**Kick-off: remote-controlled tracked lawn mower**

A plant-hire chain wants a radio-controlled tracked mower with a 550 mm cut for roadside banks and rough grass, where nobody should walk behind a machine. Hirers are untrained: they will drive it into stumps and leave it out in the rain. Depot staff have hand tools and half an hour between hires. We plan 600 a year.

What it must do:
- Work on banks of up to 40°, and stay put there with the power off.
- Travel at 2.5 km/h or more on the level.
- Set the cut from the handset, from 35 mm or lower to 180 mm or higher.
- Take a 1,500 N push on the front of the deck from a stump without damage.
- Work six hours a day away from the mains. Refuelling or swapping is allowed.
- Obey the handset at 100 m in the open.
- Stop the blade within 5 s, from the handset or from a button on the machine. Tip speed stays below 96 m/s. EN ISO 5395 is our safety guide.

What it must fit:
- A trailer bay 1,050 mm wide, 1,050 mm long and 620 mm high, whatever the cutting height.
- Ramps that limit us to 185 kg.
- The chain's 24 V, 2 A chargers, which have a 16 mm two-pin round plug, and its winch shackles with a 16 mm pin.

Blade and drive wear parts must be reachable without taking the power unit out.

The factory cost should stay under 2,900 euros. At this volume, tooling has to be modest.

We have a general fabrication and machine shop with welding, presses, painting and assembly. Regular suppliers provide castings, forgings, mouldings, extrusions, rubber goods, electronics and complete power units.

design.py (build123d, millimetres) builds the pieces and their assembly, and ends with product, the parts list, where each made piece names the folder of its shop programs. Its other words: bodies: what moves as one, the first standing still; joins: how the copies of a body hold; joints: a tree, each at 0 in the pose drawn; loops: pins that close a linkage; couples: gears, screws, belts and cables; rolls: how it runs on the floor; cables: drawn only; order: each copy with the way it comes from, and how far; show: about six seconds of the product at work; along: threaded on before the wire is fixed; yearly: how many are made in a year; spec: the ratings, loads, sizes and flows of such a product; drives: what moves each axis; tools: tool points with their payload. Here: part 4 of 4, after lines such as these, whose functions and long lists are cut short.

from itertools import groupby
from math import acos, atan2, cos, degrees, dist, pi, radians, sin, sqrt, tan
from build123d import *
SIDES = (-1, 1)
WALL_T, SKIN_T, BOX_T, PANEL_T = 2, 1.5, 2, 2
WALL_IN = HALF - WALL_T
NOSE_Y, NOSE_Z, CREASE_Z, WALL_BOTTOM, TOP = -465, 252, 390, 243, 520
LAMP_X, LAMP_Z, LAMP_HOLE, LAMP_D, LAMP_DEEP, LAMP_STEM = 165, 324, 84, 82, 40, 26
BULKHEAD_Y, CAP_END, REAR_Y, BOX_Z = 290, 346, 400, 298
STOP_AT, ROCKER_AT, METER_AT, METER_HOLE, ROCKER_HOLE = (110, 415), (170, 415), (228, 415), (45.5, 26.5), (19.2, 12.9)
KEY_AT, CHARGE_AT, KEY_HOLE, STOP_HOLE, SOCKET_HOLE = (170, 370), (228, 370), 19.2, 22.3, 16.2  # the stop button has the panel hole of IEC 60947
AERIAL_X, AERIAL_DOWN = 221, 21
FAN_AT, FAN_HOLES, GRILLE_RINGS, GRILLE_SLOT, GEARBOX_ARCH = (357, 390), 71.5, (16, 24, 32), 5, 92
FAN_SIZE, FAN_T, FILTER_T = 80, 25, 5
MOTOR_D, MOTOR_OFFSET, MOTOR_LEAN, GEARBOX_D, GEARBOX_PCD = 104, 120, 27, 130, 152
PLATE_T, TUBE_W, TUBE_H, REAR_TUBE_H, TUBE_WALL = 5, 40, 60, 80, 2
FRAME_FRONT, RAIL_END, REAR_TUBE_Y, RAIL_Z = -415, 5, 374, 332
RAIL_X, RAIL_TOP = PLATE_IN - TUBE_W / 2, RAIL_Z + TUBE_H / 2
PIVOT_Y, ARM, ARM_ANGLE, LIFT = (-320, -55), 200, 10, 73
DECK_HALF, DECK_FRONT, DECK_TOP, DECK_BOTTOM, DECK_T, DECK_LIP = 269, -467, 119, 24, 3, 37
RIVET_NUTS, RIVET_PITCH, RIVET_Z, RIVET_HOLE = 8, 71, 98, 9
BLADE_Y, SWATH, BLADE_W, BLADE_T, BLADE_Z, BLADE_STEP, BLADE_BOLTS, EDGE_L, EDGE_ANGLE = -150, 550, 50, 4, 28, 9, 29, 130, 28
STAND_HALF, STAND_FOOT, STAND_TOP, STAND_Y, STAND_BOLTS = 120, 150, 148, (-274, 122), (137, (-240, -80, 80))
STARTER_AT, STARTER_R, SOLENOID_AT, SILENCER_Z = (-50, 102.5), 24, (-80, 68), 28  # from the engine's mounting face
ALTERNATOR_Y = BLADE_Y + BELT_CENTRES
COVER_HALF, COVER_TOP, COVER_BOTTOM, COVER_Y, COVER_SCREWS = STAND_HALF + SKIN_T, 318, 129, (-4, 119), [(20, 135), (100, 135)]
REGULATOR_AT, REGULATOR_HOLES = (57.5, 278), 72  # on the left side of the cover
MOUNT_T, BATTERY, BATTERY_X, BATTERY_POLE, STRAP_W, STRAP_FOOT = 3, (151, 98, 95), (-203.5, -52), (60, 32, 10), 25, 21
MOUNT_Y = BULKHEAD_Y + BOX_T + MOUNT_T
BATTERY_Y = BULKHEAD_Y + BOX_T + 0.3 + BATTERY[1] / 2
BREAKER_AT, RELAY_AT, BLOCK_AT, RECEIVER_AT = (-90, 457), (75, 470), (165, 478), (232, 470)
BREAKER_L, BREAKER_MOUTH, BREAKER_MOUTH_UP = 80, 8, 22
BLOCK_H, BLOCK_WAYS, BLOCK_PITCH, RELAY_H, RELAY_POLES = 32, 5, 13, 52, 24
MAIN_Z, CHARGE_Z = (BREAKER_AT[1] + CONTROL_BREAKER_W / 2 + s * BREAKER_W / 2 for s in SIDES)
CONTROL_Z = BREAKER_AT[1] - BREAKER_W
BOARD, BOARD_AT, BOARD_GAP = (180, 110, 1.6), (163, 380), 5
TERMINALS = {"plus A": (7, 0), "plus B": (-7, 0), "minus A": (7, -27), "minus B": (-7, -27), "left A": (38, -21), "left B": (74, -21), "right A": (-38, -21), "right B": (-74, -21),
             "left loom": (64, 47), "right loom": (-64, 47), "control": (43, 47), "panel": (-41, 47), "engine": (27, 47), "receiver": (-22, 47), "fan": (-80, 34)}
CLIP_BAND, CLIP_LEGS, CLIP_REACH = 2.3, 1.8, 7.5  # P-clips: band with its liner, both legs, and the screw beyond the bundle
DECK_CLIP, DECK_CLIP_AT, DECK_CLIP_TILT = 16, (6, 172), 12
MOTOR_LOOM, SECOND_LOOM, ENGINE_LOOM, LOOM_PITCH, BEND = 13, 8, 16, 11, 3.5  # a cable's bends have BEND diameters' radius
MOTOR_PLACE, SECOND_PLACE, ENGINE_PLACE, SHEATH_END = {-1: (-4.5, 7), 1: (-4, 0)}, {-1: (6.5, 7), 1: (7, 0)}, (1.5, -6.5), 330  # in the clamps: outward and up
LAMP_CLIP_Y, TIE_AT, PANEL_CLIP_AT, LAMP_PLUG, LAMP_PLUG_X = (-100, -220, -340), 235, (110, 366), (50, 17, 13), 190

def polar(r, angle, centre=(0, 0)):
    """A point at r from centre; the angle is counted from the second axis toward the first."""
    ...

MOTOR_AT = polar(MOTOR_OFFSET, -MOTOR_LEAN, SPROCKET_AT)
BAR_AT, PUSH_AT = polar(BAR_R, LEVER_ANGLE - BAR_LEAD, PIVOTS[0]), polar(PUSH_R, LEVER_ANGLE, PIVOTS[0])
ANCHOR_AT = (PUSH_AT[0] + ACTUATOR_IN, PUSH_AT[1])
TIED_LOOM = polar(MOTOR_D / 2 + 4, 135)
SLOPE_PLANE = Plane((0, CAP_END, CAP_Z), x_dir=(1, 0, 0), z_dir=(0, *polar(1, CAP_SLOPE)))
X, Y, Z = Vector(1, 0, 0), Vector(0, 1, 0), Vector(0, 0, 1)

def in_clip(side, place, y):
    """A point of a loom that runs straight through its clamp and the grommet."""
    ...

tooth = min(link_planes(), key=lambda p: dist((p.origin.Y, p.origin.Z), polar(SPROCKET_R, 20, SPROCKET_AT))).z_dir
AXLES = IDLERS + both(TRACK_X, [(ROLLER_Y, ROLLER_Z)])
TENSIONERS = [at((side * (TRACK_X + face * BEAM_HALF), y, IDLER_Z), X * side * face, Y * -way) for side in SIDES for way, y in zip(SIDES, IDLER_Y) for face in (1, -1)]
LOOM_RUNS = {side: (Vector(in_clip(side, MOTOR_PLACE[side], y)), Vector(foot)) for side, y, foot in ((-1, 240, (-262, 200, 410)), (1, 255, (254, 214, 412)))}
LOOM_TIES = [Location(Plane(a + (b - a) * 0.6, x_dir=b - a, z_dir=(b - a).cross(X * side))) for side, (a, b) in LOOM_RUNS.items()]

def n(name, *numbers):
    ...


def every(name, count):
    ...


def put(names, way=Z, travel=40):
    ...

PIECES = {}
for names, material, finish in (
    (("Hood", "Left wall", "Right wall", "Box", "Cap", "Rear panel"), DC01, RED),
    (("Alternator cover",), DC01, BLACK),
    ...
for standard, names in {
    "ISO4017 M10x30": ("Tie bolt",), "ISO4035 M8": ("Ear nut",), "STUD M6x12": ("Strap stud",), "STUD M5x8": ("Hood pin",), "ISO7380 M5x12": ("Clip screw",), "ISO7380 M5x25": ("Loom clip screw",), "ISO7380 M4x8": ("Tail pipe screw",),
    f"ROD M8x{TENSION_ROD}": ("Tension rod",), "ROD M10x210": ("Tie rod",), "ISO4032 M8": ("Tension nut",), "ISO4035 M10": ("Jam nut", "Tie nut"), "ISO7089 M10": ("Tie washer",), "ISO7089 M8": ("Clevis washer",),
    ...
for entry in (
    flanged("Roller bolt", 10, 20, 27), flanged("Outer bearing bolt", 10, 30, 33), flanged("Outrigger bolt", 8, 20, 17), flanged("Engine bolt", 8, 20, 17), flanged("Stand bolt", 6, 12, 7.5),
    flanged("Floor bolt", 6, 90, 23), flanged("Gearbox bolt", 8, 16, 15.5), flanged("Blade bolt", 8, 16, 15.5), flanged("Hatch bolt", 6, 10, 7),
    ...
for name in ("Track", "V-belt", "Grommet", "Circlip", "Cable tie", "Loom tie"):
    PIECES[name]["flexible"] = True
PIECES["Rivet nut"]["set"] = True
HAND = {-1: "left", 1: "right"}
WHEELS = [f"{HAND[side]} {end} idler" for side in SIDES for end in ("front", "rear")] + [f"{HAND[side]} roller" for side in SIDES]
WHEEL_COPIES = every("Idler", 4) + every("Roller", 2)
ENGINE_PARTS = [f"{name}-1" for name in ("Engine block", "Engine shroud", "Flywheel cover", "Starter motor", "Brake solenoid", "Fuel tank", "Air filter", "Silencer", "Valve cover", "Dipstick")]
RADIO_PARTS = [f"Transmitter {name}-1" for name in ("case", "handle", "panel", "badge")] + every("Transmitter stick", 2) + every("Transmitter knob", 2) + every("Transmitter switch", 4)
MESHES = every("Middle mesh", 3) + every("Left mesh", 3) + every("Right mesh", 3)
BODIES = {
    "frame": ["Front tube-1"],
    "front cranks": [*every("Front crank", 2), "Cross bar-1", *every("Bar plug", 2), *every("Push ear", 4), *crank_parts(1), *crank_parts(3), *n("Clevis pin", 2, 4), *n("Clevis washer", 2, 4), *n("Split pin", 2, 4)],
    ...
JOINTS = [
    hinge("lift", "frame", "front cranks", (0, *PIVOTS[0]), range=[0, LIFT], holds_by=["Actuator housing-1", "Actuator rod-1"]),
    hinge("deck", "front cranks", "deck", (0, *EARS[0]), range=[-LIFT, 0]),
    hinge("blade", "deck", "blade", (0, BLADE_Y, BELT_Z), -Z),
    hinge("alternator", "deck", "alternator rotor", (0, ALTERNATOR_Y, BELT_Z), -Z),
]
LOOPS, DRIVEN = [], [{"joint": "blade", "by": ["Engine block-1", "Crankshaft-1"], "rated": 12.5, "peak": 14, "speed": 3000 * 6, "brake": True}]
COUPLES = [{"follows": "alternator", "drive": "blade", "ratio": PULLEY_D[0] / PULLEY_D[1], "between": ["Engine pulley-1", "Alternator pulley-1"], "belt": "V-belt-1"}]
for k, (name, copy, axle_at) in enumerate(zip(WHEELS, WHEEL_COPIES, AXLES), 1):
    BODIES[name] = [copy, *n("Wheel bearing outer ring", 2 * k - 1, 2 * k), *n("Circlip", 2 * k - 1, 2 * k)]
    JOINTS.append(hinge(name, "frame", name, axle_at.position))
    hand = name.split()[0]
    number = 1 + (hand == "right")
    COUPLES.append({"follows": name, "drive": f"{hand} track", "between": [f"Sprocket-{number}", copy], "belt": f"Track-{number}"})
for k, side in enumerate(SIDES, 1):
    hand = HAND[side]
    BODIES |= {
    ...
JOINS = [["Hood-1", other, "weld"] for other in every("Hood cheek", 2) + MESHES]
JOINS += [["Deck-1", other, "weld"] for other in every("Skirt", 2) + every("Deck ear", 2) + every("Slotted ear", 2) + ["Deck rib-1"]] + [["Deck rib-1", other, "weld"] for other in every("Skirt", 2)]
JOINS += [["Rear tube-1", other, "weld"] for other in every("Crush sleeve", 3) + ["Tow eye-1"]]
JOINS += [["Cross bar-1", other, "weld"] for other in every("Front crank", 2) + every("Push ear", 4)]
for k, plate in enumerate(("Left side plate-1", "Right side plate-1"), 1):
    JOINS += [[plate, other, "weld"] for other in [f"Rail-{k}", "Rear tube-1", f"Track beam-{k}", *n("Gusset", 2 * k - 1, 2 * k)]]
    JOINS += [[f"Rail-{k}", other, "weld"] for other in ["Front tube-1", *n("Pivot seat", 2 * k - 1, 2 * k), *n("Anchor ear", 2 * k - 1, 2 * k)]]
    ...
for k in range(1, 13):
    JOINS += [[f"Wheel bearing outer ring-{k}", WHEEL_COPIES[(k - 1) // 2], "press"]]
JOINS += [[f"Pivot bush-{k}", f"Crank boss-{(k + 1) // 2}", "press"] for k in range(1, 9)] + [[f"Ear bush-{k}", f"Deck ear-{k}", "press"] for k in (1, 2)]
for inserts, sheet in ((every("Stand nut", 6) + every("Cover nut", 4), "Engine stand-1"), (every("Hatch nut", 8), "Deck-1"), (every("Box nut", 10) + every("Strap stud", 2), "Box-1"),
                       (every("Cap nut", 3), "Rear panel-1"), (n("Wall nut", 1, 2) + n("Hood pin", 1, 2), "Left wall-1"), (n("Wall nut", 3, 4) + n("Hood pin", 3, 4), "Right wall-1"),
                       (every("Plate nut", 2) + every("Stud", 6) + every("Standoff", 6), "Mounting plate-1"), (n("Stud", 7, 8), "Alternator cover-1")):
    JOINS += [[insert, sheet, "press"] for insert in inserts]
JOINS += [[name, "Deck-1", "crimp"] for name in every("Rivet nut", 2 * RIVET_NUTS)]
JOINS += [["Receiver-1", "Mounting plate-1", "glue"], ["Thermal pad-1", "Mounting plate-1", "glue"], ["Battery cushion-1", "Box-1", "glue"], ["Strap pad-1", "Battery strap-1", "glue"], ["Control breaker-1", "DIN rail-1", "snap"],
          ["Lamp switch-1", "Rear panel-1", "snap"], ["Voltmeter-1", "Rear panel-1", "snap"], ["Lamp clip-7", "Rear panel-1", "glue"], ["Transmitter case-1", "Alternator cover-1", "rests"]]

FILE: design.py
def wheel_steps(k, out):
    a, b = 2 * k - 1, 2 * k
    bearing = lambda j: [f"Wheel bearing inner ring-{j}", f"Wheel bearing outer ring-{j}"]
    return [put(WHEEL_COPIES[k - 1]), put(f"Circlip-{b}", -out, 15), put(bearing(b), out, 65), put(f"Sleeve-{3 * k - 2}", out, 50), put(bearing(a), out, 30), put(f"Circlip-{a}", out, 15),
            put(f"Axle-{k}", out, 90), put(f"Sleeve-{3 * k - 1}", out, 30), put(f"Sleeve-{3 * k}", -out, 30)]


def group(name, steps, way=None, travel=60):
    return [{"group": name, "steps": steps}] + ([put("@" + name, way, travel)] if way else [])


def crank_steps(k, plate, out):
    return [put(plate), put(f"Crank boss-{k}", -out)]


def bush_steps(k, out):
    return [put(f"Pivot bush-{2 * k - 1}", out, 15), put(f"Pivot bush-{2 * k}", -out, 15)]


ORDER = [put("Front tube-1")]
for k, side in enumerate(SIDES, 1):
    ORDER += [put(f"Rail-{k}", Y), put(n("Pivot seat", 2 * k - 1, 2 * k), X * -side, 50), put(n("Anchor ear", 2 * k - 1, 2 * k))]
ORDER += [put("Left side plate-1", -X), put("Right side plate-1", X), put("Rear tube-1", Y), put(every("Crush sleeve", 3), Z, 90), put("Tow eye-1", -Z), put(every("Track beam", 2), -Z), put(every("Gusset", 4))]
ORDER += [put(f"Tension lug-{k}", Plane(t).z_dir, 10) for k, t in enumerate(TENSIONERS, 1)]
for k, axle_at in enumerate(AXLES, 1):
    ORDER += group(WHEELS[k - 1], wheel_steps(k, Plane(axle_at).z_dir), -Z, 130)
for k, t in enumerate(TENSIONERS, 1):
    out, inward = Plane(t).z_dir, Plane(t).x_dir
    ORDER += group(f"tensioner {k}", [put(f"Tension block-{k}"), put(f"Tension rod-{k}", inward, 15), put(f"Tension nut-{2 * k}", inward, 40)], -inward, 40)
    ORDER += [put(f"Idler bolt-{k}", out, 45), put(f"Tension nut-{2 * k - 1}", inward, 30)]
for k, side in enumerate(SIDES, 1):
    out, pair = X * side, (2 * k - 1, 2 * k)
    ORDER += [put(f"Roller bolt-{pair[0]}", out, 25), put(f"Roller bolt-{pair[1]}", -out, 25),
              put([f"{name}-{k}" for name in ("Gearbox", "Motor flange", "Motor can", "Motor brake", "Drive shaft")], -out, 145), put(n("Gearbox bolt", *range(4 * k - 3, 4 * k + 1)), out, 20),
              put(f"Sprocket key-{k}", tooth, 10), put(f"Sprocket-{k}", out, 80)]
    ORDER += group(f"{HAND[side]} outrigger", [put(f"Outrigger-{k}"), put([f"Outer bearing {name}-{k}" for name in ("housing", "outer ring", "inner ring")], -out),
                                               put(n("Outer bearing bolt", *pair), out), put(n("Outer bearing nut", *pair), -out, 20)], out, 50)
    ORDER += [put(n("Outrigger bolt", *pair), Z, 22), put(n("Outrigger nut", *pair), -Z, 15), put(f"Shaft washer-{k}", out, 10), put(f"Shaft bolt-{k}", out, 25)]
ORDER += [put(every("Lamp clip", 6) + every("Lamp plug", 2), Z, 10), {"put": every("Cable tie", 2), "in_place": "tied"}]
ORDER += group("front cranks", [put("Cross bar-1"), put("Front crank-1", -X, 60), put("Front crank-2", X, 60), put("Crank boss-1", X), put("Crank boss-3", -X),
                                put("Push ear-2", -X), put("Push ear-1", -X), put("Push ear-3", X), put("Push ear-4", X), *bush_steps(1, -X), *bush_steps(3, X),
                                put("Bar plug-1", -X, 15), put("Bar plug-2", X, 15)], Z, 260)
for k, side in enumerate(SIDES, 1):
    out, pair = X * side, (2 * k - 1, 2 * k)
    ORDER += group(f"{HAND[side]} rear crank", crank_steps(2 * k, f"Rear crank-{k}", out) + bush_steps(2 * k, out), -out, 40)
    ORDER += [*[put(f"Pivot shim-{j}", Z, 25) for j in range(4 * k - 3, 4 * k + 1)], put(n("Pivot screw", *pair), -out, 50)]
    tie = [put(f"Tie rod-{k}"), put(f"Jam nut-{pair[0]}", -Y, 25), put(f"Jam nut-{pair[1]}", Y, 25), put([f"Rod end-{pair[0]}", f"Rod end ball-{pair[0]}"], -Y, 20), put([f"Rod end-{pair[1]}", f"Rod end ball-{pair[1]}"], Y, 20)]
    ORDER += [put(n("Tie washer", *pair), -out, 10), *group(f"{HAND[side]} tie rod", tie, -out, 20), put(n("Tie bolt", *pair), -out, 35),
              {"put": [f"Tie nut-{pair[0]}"], "path": [list(out * 7), [0, 60, 0], [0, 0, 150]]}, {"put": [f"Tie nut-{pair[1]}"], "path": [list(out * 7), [0, 0, 150]]},
              put([f"Actuator {name}-{k}" for name in ("housing", "motor", "rod")], Y, 40) | {"turn": {"at": [0, *PUSH_AT], "axis": [1, 0, 0], "angle": 15}},
              put(n("Clevis pin", *pair), out, 40), *[{"put": [f"Clevis washer-{j}"], "path": [list(out * -7), [0, 30, 0], [0, 0, 100]]} for j in pair], {"put": n("Split pin", *pair), "in_place": "opened"}]
flaps = []
for k, out in ((1, -Y), (2, Y)):
    row = range((k - 1) * RIVET_NUTS + 1, k * RIVET_NUTS + 1)
    flaps += [put(n("Rivet nut", *row), out, 15), put(f"Flap-{k}", out, 10), put(f"Flap strip-{k}", out, 10), put(n("Flap bolt", *row), out, 25)]
ORDER += group("deck", [put("Deck-1"), put("Deck rib-1", -Z), put("Skirt-1", -X), put("Skirt-2", X), put(every("Deck ear", 2) + every("Slotted ear", 2)),
                        put("Ear bush-1", -X, 10), put("Ear bush-2", X, 10), put(every("Hatch nut", 8), Z, 10), *flaps], -Z, 130)
ORDER += [put(n("Ear screw", 1, 2), X, 28), put(n("Ear screw", 3, 4), -X, 28), put(n("Ear nut", 1, 2), -X, 10), put(n("Ear nut", 3, 4), X, 10)]
ORDER += group("power unit", [
    put("Engine stand-1"), put(every("Stand nut", 6), Z, 10), put(n("Cover nut", 1, 2), X, 8), put(n("Cover nut", 3, 4), -X, 8),
    put(ENGINE_PARTS + ["Crankshaft-1"], Z, 70), put(every("Engine bolt", 3), -Z, 50), put(["Alternator-1", "Alternator shaft-1"], Z, 25), put(every("Alternator bolt", 2), -Z, 50), put(every("Alternator nut", 2), Z, 20),
    put("Blade key-1", X, 10), put("Alternator key-1", X, 10), put("Engine pulley-1", -Z, 65), put("Alternator pulley-1", -Z, 35), put("Pulley washer-1", -Z, 20), put("Pulley bolt-1", -Z, 30), {"put": ["V-belt-1"], "in_place": "wound"},
    *group("cover", [put("Alternator cover-1"), put(n("Stud", 7, 8), X, 20), put("Regulator-1", -X, 20), put(n("Stud nut", 7, 8), -X, 20), put("Deck clip-1", -X, 10), put("Clip screw-1", X, 15), put("Clip nut-3", -X, 12)], Z, 180),
    put(n("Cover screw", 1, 2), -X, 12), put(n("Cover screw", 3, 4), X, 12)])
ORDER += [{"put": ["@power unit"], "path": [[0, 0, 35], [0, 150, 0], [0, 0, 330]]}, put(every("Stand bolt", 6), -Z, 20), put("Tail pipe-1", -Z, 80), put("Tail pipe screw-1", -Y, 15),
          put(["Front hatch-1", "Belt hatch-1"], -Z, 100), put(every("Hatch bolt", 8), -Z, 20), put("Blade hub-1", -Z, 90),
          put("Blade-1", -Z), put("Blade washer-1", -Z, 15), put(every("Blade bolt", 2), -Z, 20), put("Centre bolt-1", -Z, 75)]
ORDER += group("electrics", [
    put("Mounting plate-1"), put(every("Plate nut", 2), Y, 10), put(every("Stud", 6) + every("Standoff", 6), -Y, 20), put(["DIN rail-1", "Distribution block-1", "Main relay-1", "Receiver-1", "Thermal pad-1"], Y, 20),
    put(every("Stud nut", 6), Y, 20), put("Breaker-1", Y, 15), put("Breaker-2", Y, 15), put("Control breaker-1", Y, 15), put("Controller-1", Y, 20), put(every("Board screw", 6), Y, 12)])
ORDER += group("box", [put("Box-1"), put(n("Box nut", 1, 2), X, 10), put(n("Box nut", 3, 4), -X, 10), put(n("Box nut", 5, 6, 7), -Y, 10), put(n("Box nut", 8, 9, 10), Y, 10),
                       put(every("Strap stud", 2), -Z, 15), put(every("Grommet", 2), -Y, 10), put("Battery cushion-1", -Y, 10)], Z, 40)
ORDER += [put(every("Floor bolt", 3), Z, 95), put(every("Floor nut", 3), -Z, 20), put("Battery-1", Z, 40), put("Battery-2", Z, 40)]
ORDER += group("strap", [put("Battery strap-1"), put("Strap pad-1", -Z, 100)], Z, 110) + [put(every("Strap nut", 2), Z, 15), put("@electrics", Y, 12), put(every("Bulkhead screw", 2), -Y, 15)]
ORDER += group("left wall", [put("Left wall-1"), put(n("Wall nut", 1, 2), X, 8), put(n("Hood pin", 1, 2), -X, 10),
                            put("Loom clip screw-1", -X, 28), put("Clip spacer-1", X, 25), put("Left loom clip-1", X, 15), put("Clip nut-1", X, 15)], Z, 130)
ORDER += group("right wall", [put("Right wall-1"), put(n("Wall nut", 3, 4), -X, 8), put(n("Hood pin", 3, 4), X, 10),
                             put("Loom clip screw-2", X, 28), put("Clip spacer-2", -X, 25), put("Right loom clip-1", -X, 15), put("Clip nut-2", -X, 15),
                             put(["Filter frame-1", "Filter mat-1"], -X), put(["Fan frame-1", "Fan rotor-1"], -X), put(every("Fan screw", 4), X, 45), put(every("Fan nut", 4), -X, 15)], X, 45)
ORDER += [put(n("Wall screw", *range(1, 7)), -X, 12), put(n("Wall screw", *range(7, 13)), X, 12), {"put": every("Loom tie", 2), "in_place": "tied"}]
ORDER += group("cap", [put("Cap-1"), put(["Aerial base-1", "Aerial-1"], SLOPE_PLANE.z_dir, 20), put("Aerial nut-1", -SLOPE_PLANE.z_dir, 12)], Z, 60)
ORDER += [put(n("Cap screw", 1, 2), -X, 12), put(n("Cap screw", 3, 4), X, 12), put(n("Cap screw", 5, 6, 7), -Y, 12)]
ORDER += group("rear panel", [
    put("Rear panel-1"), put(every("Cap nut", 3) + ["Lamp clip-7"], -Y, 8), put(["Stop button body-1", "Stop button head-1"], Y, 25), put("Stop button nut-1", -Y, 20), put("Stop button contacts-1", -Y, 10),
    put(["Lamp switch-1", "Voltmeter-1", "Key switch-1", "Charge socket-1"], Y, 40), put(["Key switch nut-1", "Charge socket nut-1"], -Y, 32)])
ORDER += [{"put": ["@rear panel"], "path": [[0, 0, -25], [0, 55, 0]]}, put(every("Panel screw", 6), Y, 12)]
ORDER += group("hood", [put("Hood-1"), put("Hood cheek-1", -X), put("Hood cheek-2", X), put(MESHES, -Z, 20),
                        *[put([f"Lamp {name}-{k}" for name in ("housing", "reflector", "lens")], Y, 50) for k in (1, 2)], put(every("Lamp nut", 2), -Z, 15)], Z, 200)
ORDER += [put(n("Hood screw", *range(1, 6)), -X, 12), put(n("Hood screw", *range(6, 11)), X, 12), {"put": every("Track", 2), "in_place": "wound"}, put(RADIO_PARTS, Z, 220)]


def cable(d, finish, *corners):
    """A run from corner to corner, with round bends. A corner lies on the frame unless it begins with a body's name; from one body to the next the cable hangs free."""
    through = []
    for body, run in groupby(corners, lambda p: p[0] if len(p) > 3 else "frame"):
        spots = [Vector(*p[-3:]) for p in run]
        legs = [(b - a).normalized() for a, b in zip(spots, spots[1:])]
        marks = [(spots[0], legs[0])]
        for spot, a, b in zip(spots[1:], legs, legs[1:]):
            half = radians(a.get_angle(b)) / 2
            reach = BEND * d * tan(half)
            marks += [(spot - a * reach, a), (spot + (b - a) * (reach / (2 + 2 * cos(half))), (a + b).normalized()), (spot + b * reach, b)]
        through += [[body, list(spot), list(way)] for spot, way in marks + [(spots[-1], legs[-1])]]
    return {"d": d, "finish": finish, "through": through}


def board(name, up):
    """Straight out to the rear from one of the controller's terminals."""
    x, y = TERMINALS[name]
    return [(BOARD_AT[0] - x, MOUNT_Y + BOARD_GAP + BOARD[2] + lift, BOARD_AT[1] + y) for lift in (0, up)]


def pole(battery, side):
    return BATTERY_X[battery] + side * BATTERY_POLE[0], BATTERY_Y + BATTERY_POLE[1], BOX_Z + BOX_T + BATTERY[2] + BATTERY_POLE[2] - 4


def breaker(z, side, out):
    """Straight out of a breaker's left or right mouth."""
    return [(BREAKER_AT[0] + side * (BREAKER_L / 2 + x), MOUNT_Y + BREAKER_MOUTH_UP, z) for x in (-BREAKER_MOUTH, out)]


def block_way(way, out):
    return [(BLOCK_AT[0] + way * BLOCK_PITCH, MOUNT_Y + BLOCK_H + y, BLOCK_AT[1]) for y in (-6, out)]


def relay(side):
    return RELAY_AT[0] + side * RELAY_POLES / 2, MOUNT_Y + RELAY_H - 2, RELAY_AT[1]


def regulator(up, out):
    """Straight out of its front face."""
    return [(-COVER_HALF - 8, REGULATOR_AT[0] - 28 - y, REGULATOR_AT[1] + up) for y in (0, out)]


def core(side, place, across, up, out):
    """One core of a thick loom, from where its sheath ends behind the clamp."""
    return [in_clip(side, (place[0] + across, place[1] + up), SHEATH_END + y) for y in (0, out)]


def behind_panel(spot, depth):
    return spot[0], REAR_Y + PANEL_T - depth, spot[1]


def on_deck(*points):
    return [("deck", *p) for p in points]


def from_deck_clip(along):
    return -COVER_HALF - CLIP_BAND - DECK_CLIP / 2, *polar(along, -90 - DECK_CLIP_TILT, DECK_CLIP_AT)


# Rails
#   24 V          two 12 V batteries in series; the regulator holds them at 28 V through Breaker-2 and gives up to 80 A, which goes to the drives
#   24 V power    all of the load passes Breaker-1, 100 A, and the main relay, 200 A, to two studs of the controller; it returns from two more by the distribution block.
#                 89 A at the rated torque, and 121 A at the limit, which the breaker bears for some minutes
#   24 V keyed    4 A control breaker, key switch, stop button, then the relay's coil and the controller's keyed side; 3.2 A in all.
#                 A motor that is turned downhill cannot feed it, so the stop button always shuts the brakes of the tracks and of the blade
#   12 V, 5 V     a switching regulator on the keyed rail, 0.15 A, for the gate drivers; from it 0.06 A at 5 V for the microcontroller and the receiver
#   charging      a 2 A mains charger in the panel's socket reaches the batteries through the control breaker, with the key off
# Loads
#   track motors  power rail, 42 A each: a MOSFET H-bridge each, whose shunts and comparators cut it at 58 A; a heat sensor at each; motor loom 2 x 10 mm2
#   actuators     power rail, 2.5 A each: a DRV8871 each, which limits at 2.9 A, second loom
#   brakes        keyed rail, 0.5 A each, spring-applied: low-side switch, second loom
#   lamps         keyed rail, 0.4 A each: low-side switch, second loom and a plug at the hood; the lamp switch and the transmitter turn them on
#   engine        keyed rail, 0.9 A: low-side switch, engine loom; when it drops, the engine's relay earths the ignition and the flywheel brake shuts
#   starter       the engine loom's charging cores, up to 60 A for at most 5 s, then 2 x 6 mm2 from the fork; its relay's coil is on the keyed rail too, with a low-side switch and a thin core of its own, so cranking ends while the engine runs on, and the stop button drops it too
#   fan           keyed rail, 0.1 A: its own lead
#   rear panel    key switch, stop button, lamp switch, voltmeter and charge socket: one loom with a plug and a loop, so that the panel can be laid aside
#   alternator    three separate phases of 10 mm2 to the regulator beside it, then 2 x 16 mm2 in the engine loom
# The receiver's aerial stands outside on the cap
LOOM, LIVE, RETURN, SIGNAL = "black rubber", "red plastic", "black plastic", "grey plastic"
PANEL_RUN = [(PANEL_CLIP_AT[0] + x, REAR_Y - 4, PANEL_CLIP_AT[1]) for x in (-51, 20)]
AERIAL_LEAD = [tuple(SLOPE_PLANE.from_local_coords((AERIAL_X, AERIAL_DOWN, -depth))) for depth in (24, 10)]
CABLES = [
    # Batteries, breakers, relay and the controller's studs
    cable(8, LIVE, pole(0, 1), pole(1, -1)),
    cable(8, LIVE, *breaker(MAIN_Z, 1, 34), pole(1, 1)),
    cable(7, LIVE, *breaker(CHARGE_Z, 1, 76), pole(1, 1)),
    cable(8, LIVE, *breaker(MAIN_Z, -1, 44), (-173, 366, 412), (-31, 364, 417), (27, 345, 459), relay(-1)),
    cable(7, LIVE, *board("plus A", 40), (137, 345, 448), relay(1)),
    cable(7, LIVE, *board("plus B", 47), (150, 354, 459), relay(1)),
    cable(8, RETURN, *block_way(-2, 47), (32, 385, 452), (-41, 387, 418), (-219, 385, 417), pole(0, -1)),
    cable(7, RETURN, *block_way(0, 38), *board("minus A", 63)[::-1]),
    cable(7, RETURN, *block_way(2, 36), (185, 365, 399), *board("minus B", 57)[::-1]),
    # The engine loom's cores: charge, return, and three thin ones in one sheath: the keyed feed, the return of the ignition and the brake, and that of the start relay
    cable(7, LIVE, *core(-1, ENGINE_PLACE, -3.6, 0, 36), (-222, 357, 475), *breaker(CHARGE_Z, -1, 42)[::-1]),
    cable(7, RETURN, *core(-1, ENGINE_PLACE, 3.6, 0, 44), pole(0, -1)),
    cable(4, SIGNAL, *core(-1, ENGINE_PLACE, 0, -5, 20), (-246, 332, 413), (30, 319, 410), (81, 326, 417), *board("engine", 30)[::-1]),
    # The control breaker's feed, and the pair for the relay's coil
    cable(2.5, LIVE, *breaker(MAIN_Z - 5.5, -1, 10), *breaker(CONTROL_Z - 2, -1, 10)[::-1]),
    cable(2.5, LIVE, *breaker(CONTROL_Z, 1, 19), (60, 323, 440), *board("control", 23)[::-1]),
    cable(3, SIGNAL, *board("control", 12), (RELAY_AT[0], MOUNT_Y + 20, 415), (RELAY_AT[0], MOUNT_Y + 20, RELAY_AT[1] - 23)),
    # The panel's loom forks into pairs; those of the key switch and the stop button lie in series
    cable(5, SIGNAL, *board("panel", 33), (200, 382, 333), (60, 372, 315), (34, 384, 350), *PANEL_RUN),
    cable(3, SIGNAL, PANEL_RUN[1], (148, 383, 368), (KEY_AT[0] - 8, REAR_Y - 25, KEY_AT[1])),
    cable(3, SIGNAL, PANEL_RUN[1], (134, 377, 398), (STOP_AT[0] + 15, REAR_Y - 30, STOP_AT[1])),
    cable(3, SIGNAL, PANEL_RUN[1], (160, 385, 404), behind_panel(ROCKER_AT, 17)),
    cable(3, SIGNAL, PANEL_RUN[1], (204, 375, 405), behind_panel(METER_AT, 20)),
    cable(3, SIGNAL, PANEL_RUN[1], (153, 390, 358), (211, 377, 355), behind_panel(CHARGE_AT, 14)),
    # Receiver, aerial and fan
    cable(3, SIGNAL, *board("receiver", 24), (215, 324, 448), (RECEIVER_AT[0], MOUNT_Y + 14, RECEIVER_AT[1] - 15)),
    cable(2.5, RETURN, (RECEIVER_AT[0], MOUNT_Y + 14, RECEIVER_AT[1] + 15), (235, 319, 472), (236, 329, 451), (223, 337, 456), *AERIAL_LEAD),
    cable(3, RETURN, *board("fan", 17), (WALL_IN - FILTER_T - FAN_T, FAN_AT[0] - 35, FAN_AT[1] + 20)),
    # The motor looms' cores
    cable(6, LIVE, *board("left A", 38), (29, 339, 421), (-34, 334, 502), (-199, 343, 504), (-238, 355, 495), *core(-1, MOTOR_PLACE[-1], -3.1, 0, 29)[::-1]),
    cable(6, RETURN, *board("left B", 29), (28, 363, 424), (-32, 345, 504), (-194, 353, 506), (-236, 363, 497), *core(-1, MOTOR_PLACE[-1], 3.1, 0, 37)[::-1]),
    cable(6, LIVE, *board("right A", 45), (236, 368, 466), *core(1, MOTOR_PLACE[1], 0, 3.1, 28)[::-1]),
    cable(6, RETURN, *board("right B", 40), (259, 359, 437), *core(1, MOTOR_PLACE[1], 0, -3.1, 30)[::-1]),
]
SECOND_STARTS = {-1: [*board("left loom", 36), (40, 347, 412), (-193, 345, 412), (-243, 383, 454), in_clip(-1, SECOND_PLACE[-1], 377)],
                 1: [*board("right loom", 65), in_clip(1, SECOND_PLACE[1], 377)]}
MOTOR_BENDS = {-1: (-212, 158, 393), 1: (211, 163, 397)}
# The second loom passes under the motor and forks to the brake, the actuator and the lamp's plug
for (side, hand), loom_tie in zip(HAND.items(), LOOM_TIES):
    mirrored = lambda *points: [(side * x, y, z) for x, y, z in points]
    (top, foot), fork = LOOM_RUNS[side], mirrored((192, -2, 360))[0]
    tied = [(TIE_AT + x, MOTOR_AT[0] + TIED_LOOM[0], MOTOR_AT[1] + TIED_LOOM[1]) for x in (31, -23)]
    lamp_run = [(x, FRAME_FRONT + TUBE_W / 2, RAIL_TOP + 4) for x in (RAIL_X, LAMP_PLUG_X + LAMP_PLUG[0] / 2, LAMP_PLUG_X - LAMP_PLUG[0] / 2, 100)]
    CABLES += [
        cable(MOTOR_LOOM, LOOM, in_clip(side, MOTOR_PLACE[side], SHEATH_END), tuple(top), tuple(foot), MOTOR_BENDS[side], *mirrored((206, *polar(MOTOR_D / 2, 70, MOTOR_AT)))),
        cable(SECOND_LOOM, LOOM, *SECOND_STARTS[side], in_clip(side, SECOND_PLACE[side], top.Y), tuple(foot + Plane(loom_tie).y_dir * LOOM_PITCH), *mirrored(*tied, (196, 65, 288)), fork),
        cable(4, LOOM, fork, *mirrored((195, 4, 367), (199, *polar(MOTOR_D / 2 + 2, -90, MOTOR_AT)))),
        cable(6, LOOM, fork, *mirrored((209, -2, 384), (238, -1, 420)), *[(f"{hand} actuator", side * RAIL_X, ANCHOR_AT[0] + y, ANCHOR_AT[1] + 34) for y in (8, -3)]),
        cable(5, LOOM, fork, *mirrored((223, -1, 363), (RAIL_X, -1, RAIL_TOP + 4), *lamp_run[:2])),
        cable(5, LOOM, *mirrored(*lamp_run[2:], *[(x, NOSE_Y + 29, 388) for x in (100, LAMP_X)], (LAMP_X, NOSE_Y + 29, LAMP_Z + 37))),
    ]
# The engine loom hangs free to the deck, and forks to the regulator, the ignition, the brake and the starter; the alternator's phases come last
ENGINE_FORK, ENGINE_FLANK = from_deck_clip(9), polar(88, -45, (0, BLADE_Y))
CABLES += [
    cable(ENGINE_LOOM, LOOM, *[in_clip(-1, ENGINE_PLACE, y) for y in (SHEATH_END, 236)], (-235, 244, 430), *on_deck(from_deck_clip(-7), ENGINE_FORK)),
    cable(7, LIVE, *on_deck(ENGINE_FORK, from_deck_clip(40), *regulator(-25, 64)[::-1])),
    cable(7, RETURN, *on_deck(ENGINE_FORK, from_deck_clip(51), *regulator(-15, 75)[::-1])),
    cable(4, LOOM, *on_deck(ENGINE_FORK, (-108, -36, 168), (*ENGINE_FLANK, STAND_TOP + 47))),
    cable(4, LOOM, *on_deck(ENGINE_FORK, (-115, -57, 172), *[(SOLENOID_AT[0], BLADE_Y + SOLENOID_AT[1], STAND_TOP + z) for z in (55, 80)])),
    cable(9, LOOM, *on_deck(ENGINE_FORK, *[(*polar(r, -76, (STARTER_AT[0], BLADE_Y + STARTER_AT[1])), STAND_TOP + 52) for r in (62, STARTER_R)])),
    *[cable(6, LOOM, *on_deck(*regulator(up, 48), (-74, -14, 255 + up), (*polar(54, -135, (0, ALTERNATOR_Y)), 255 + up))) for up in (10, 18, 26)],
]

product = {
    "name": "Remote-controlled tracked lawn mower",
    "yearly": 600,
    "pieces": PIECES,
    "bodies": BODIES,
    "joins": JOINS,
    "joints": JOINTS,
    "loops": LOOPS,
    "couples": COUPLES,
    "drives": DRIVEN,
    "rolls": {"along": [0, -1, 0], "wheels": [["left track", "Sprocket-1"], ["right track", "Sprocket-2"]]},
    "tools": [{"on": "Blade-1", "at": [0, BLADE_Y, BLADE_Z], "payload_kg": 0}],
    "cables": CABLES,
    "order": ORDER,
    "show": [{"light": True, "seconds": 0.5}, {"move": {"lift": LIFT}, "seconds": 1.5}, {"move": {"lift": 20, "blade": 720}, "seconds": 1.5}, {"move": {"roll": 500, "blade": 2880}, "seconds": 2.5, "steady": True}],
    "spec": {"size": [930, 900, 550], "grams": 156000, "volts": 24,
             "loads": [{"joint": "left track", "newton_metres": 110}, {"joint": "right track", "newton_metres": 110}, {"joint": "blade", "newton_metres": 14},
                       {"on": "Deck-1", "newtons": 1500, "way": [0, 1, 0], "at": [0, DECK_FRONT, DECK_TOP - 2 * DECK_T]}]},  # a push against a stump, short of the tracks' peak pull
}
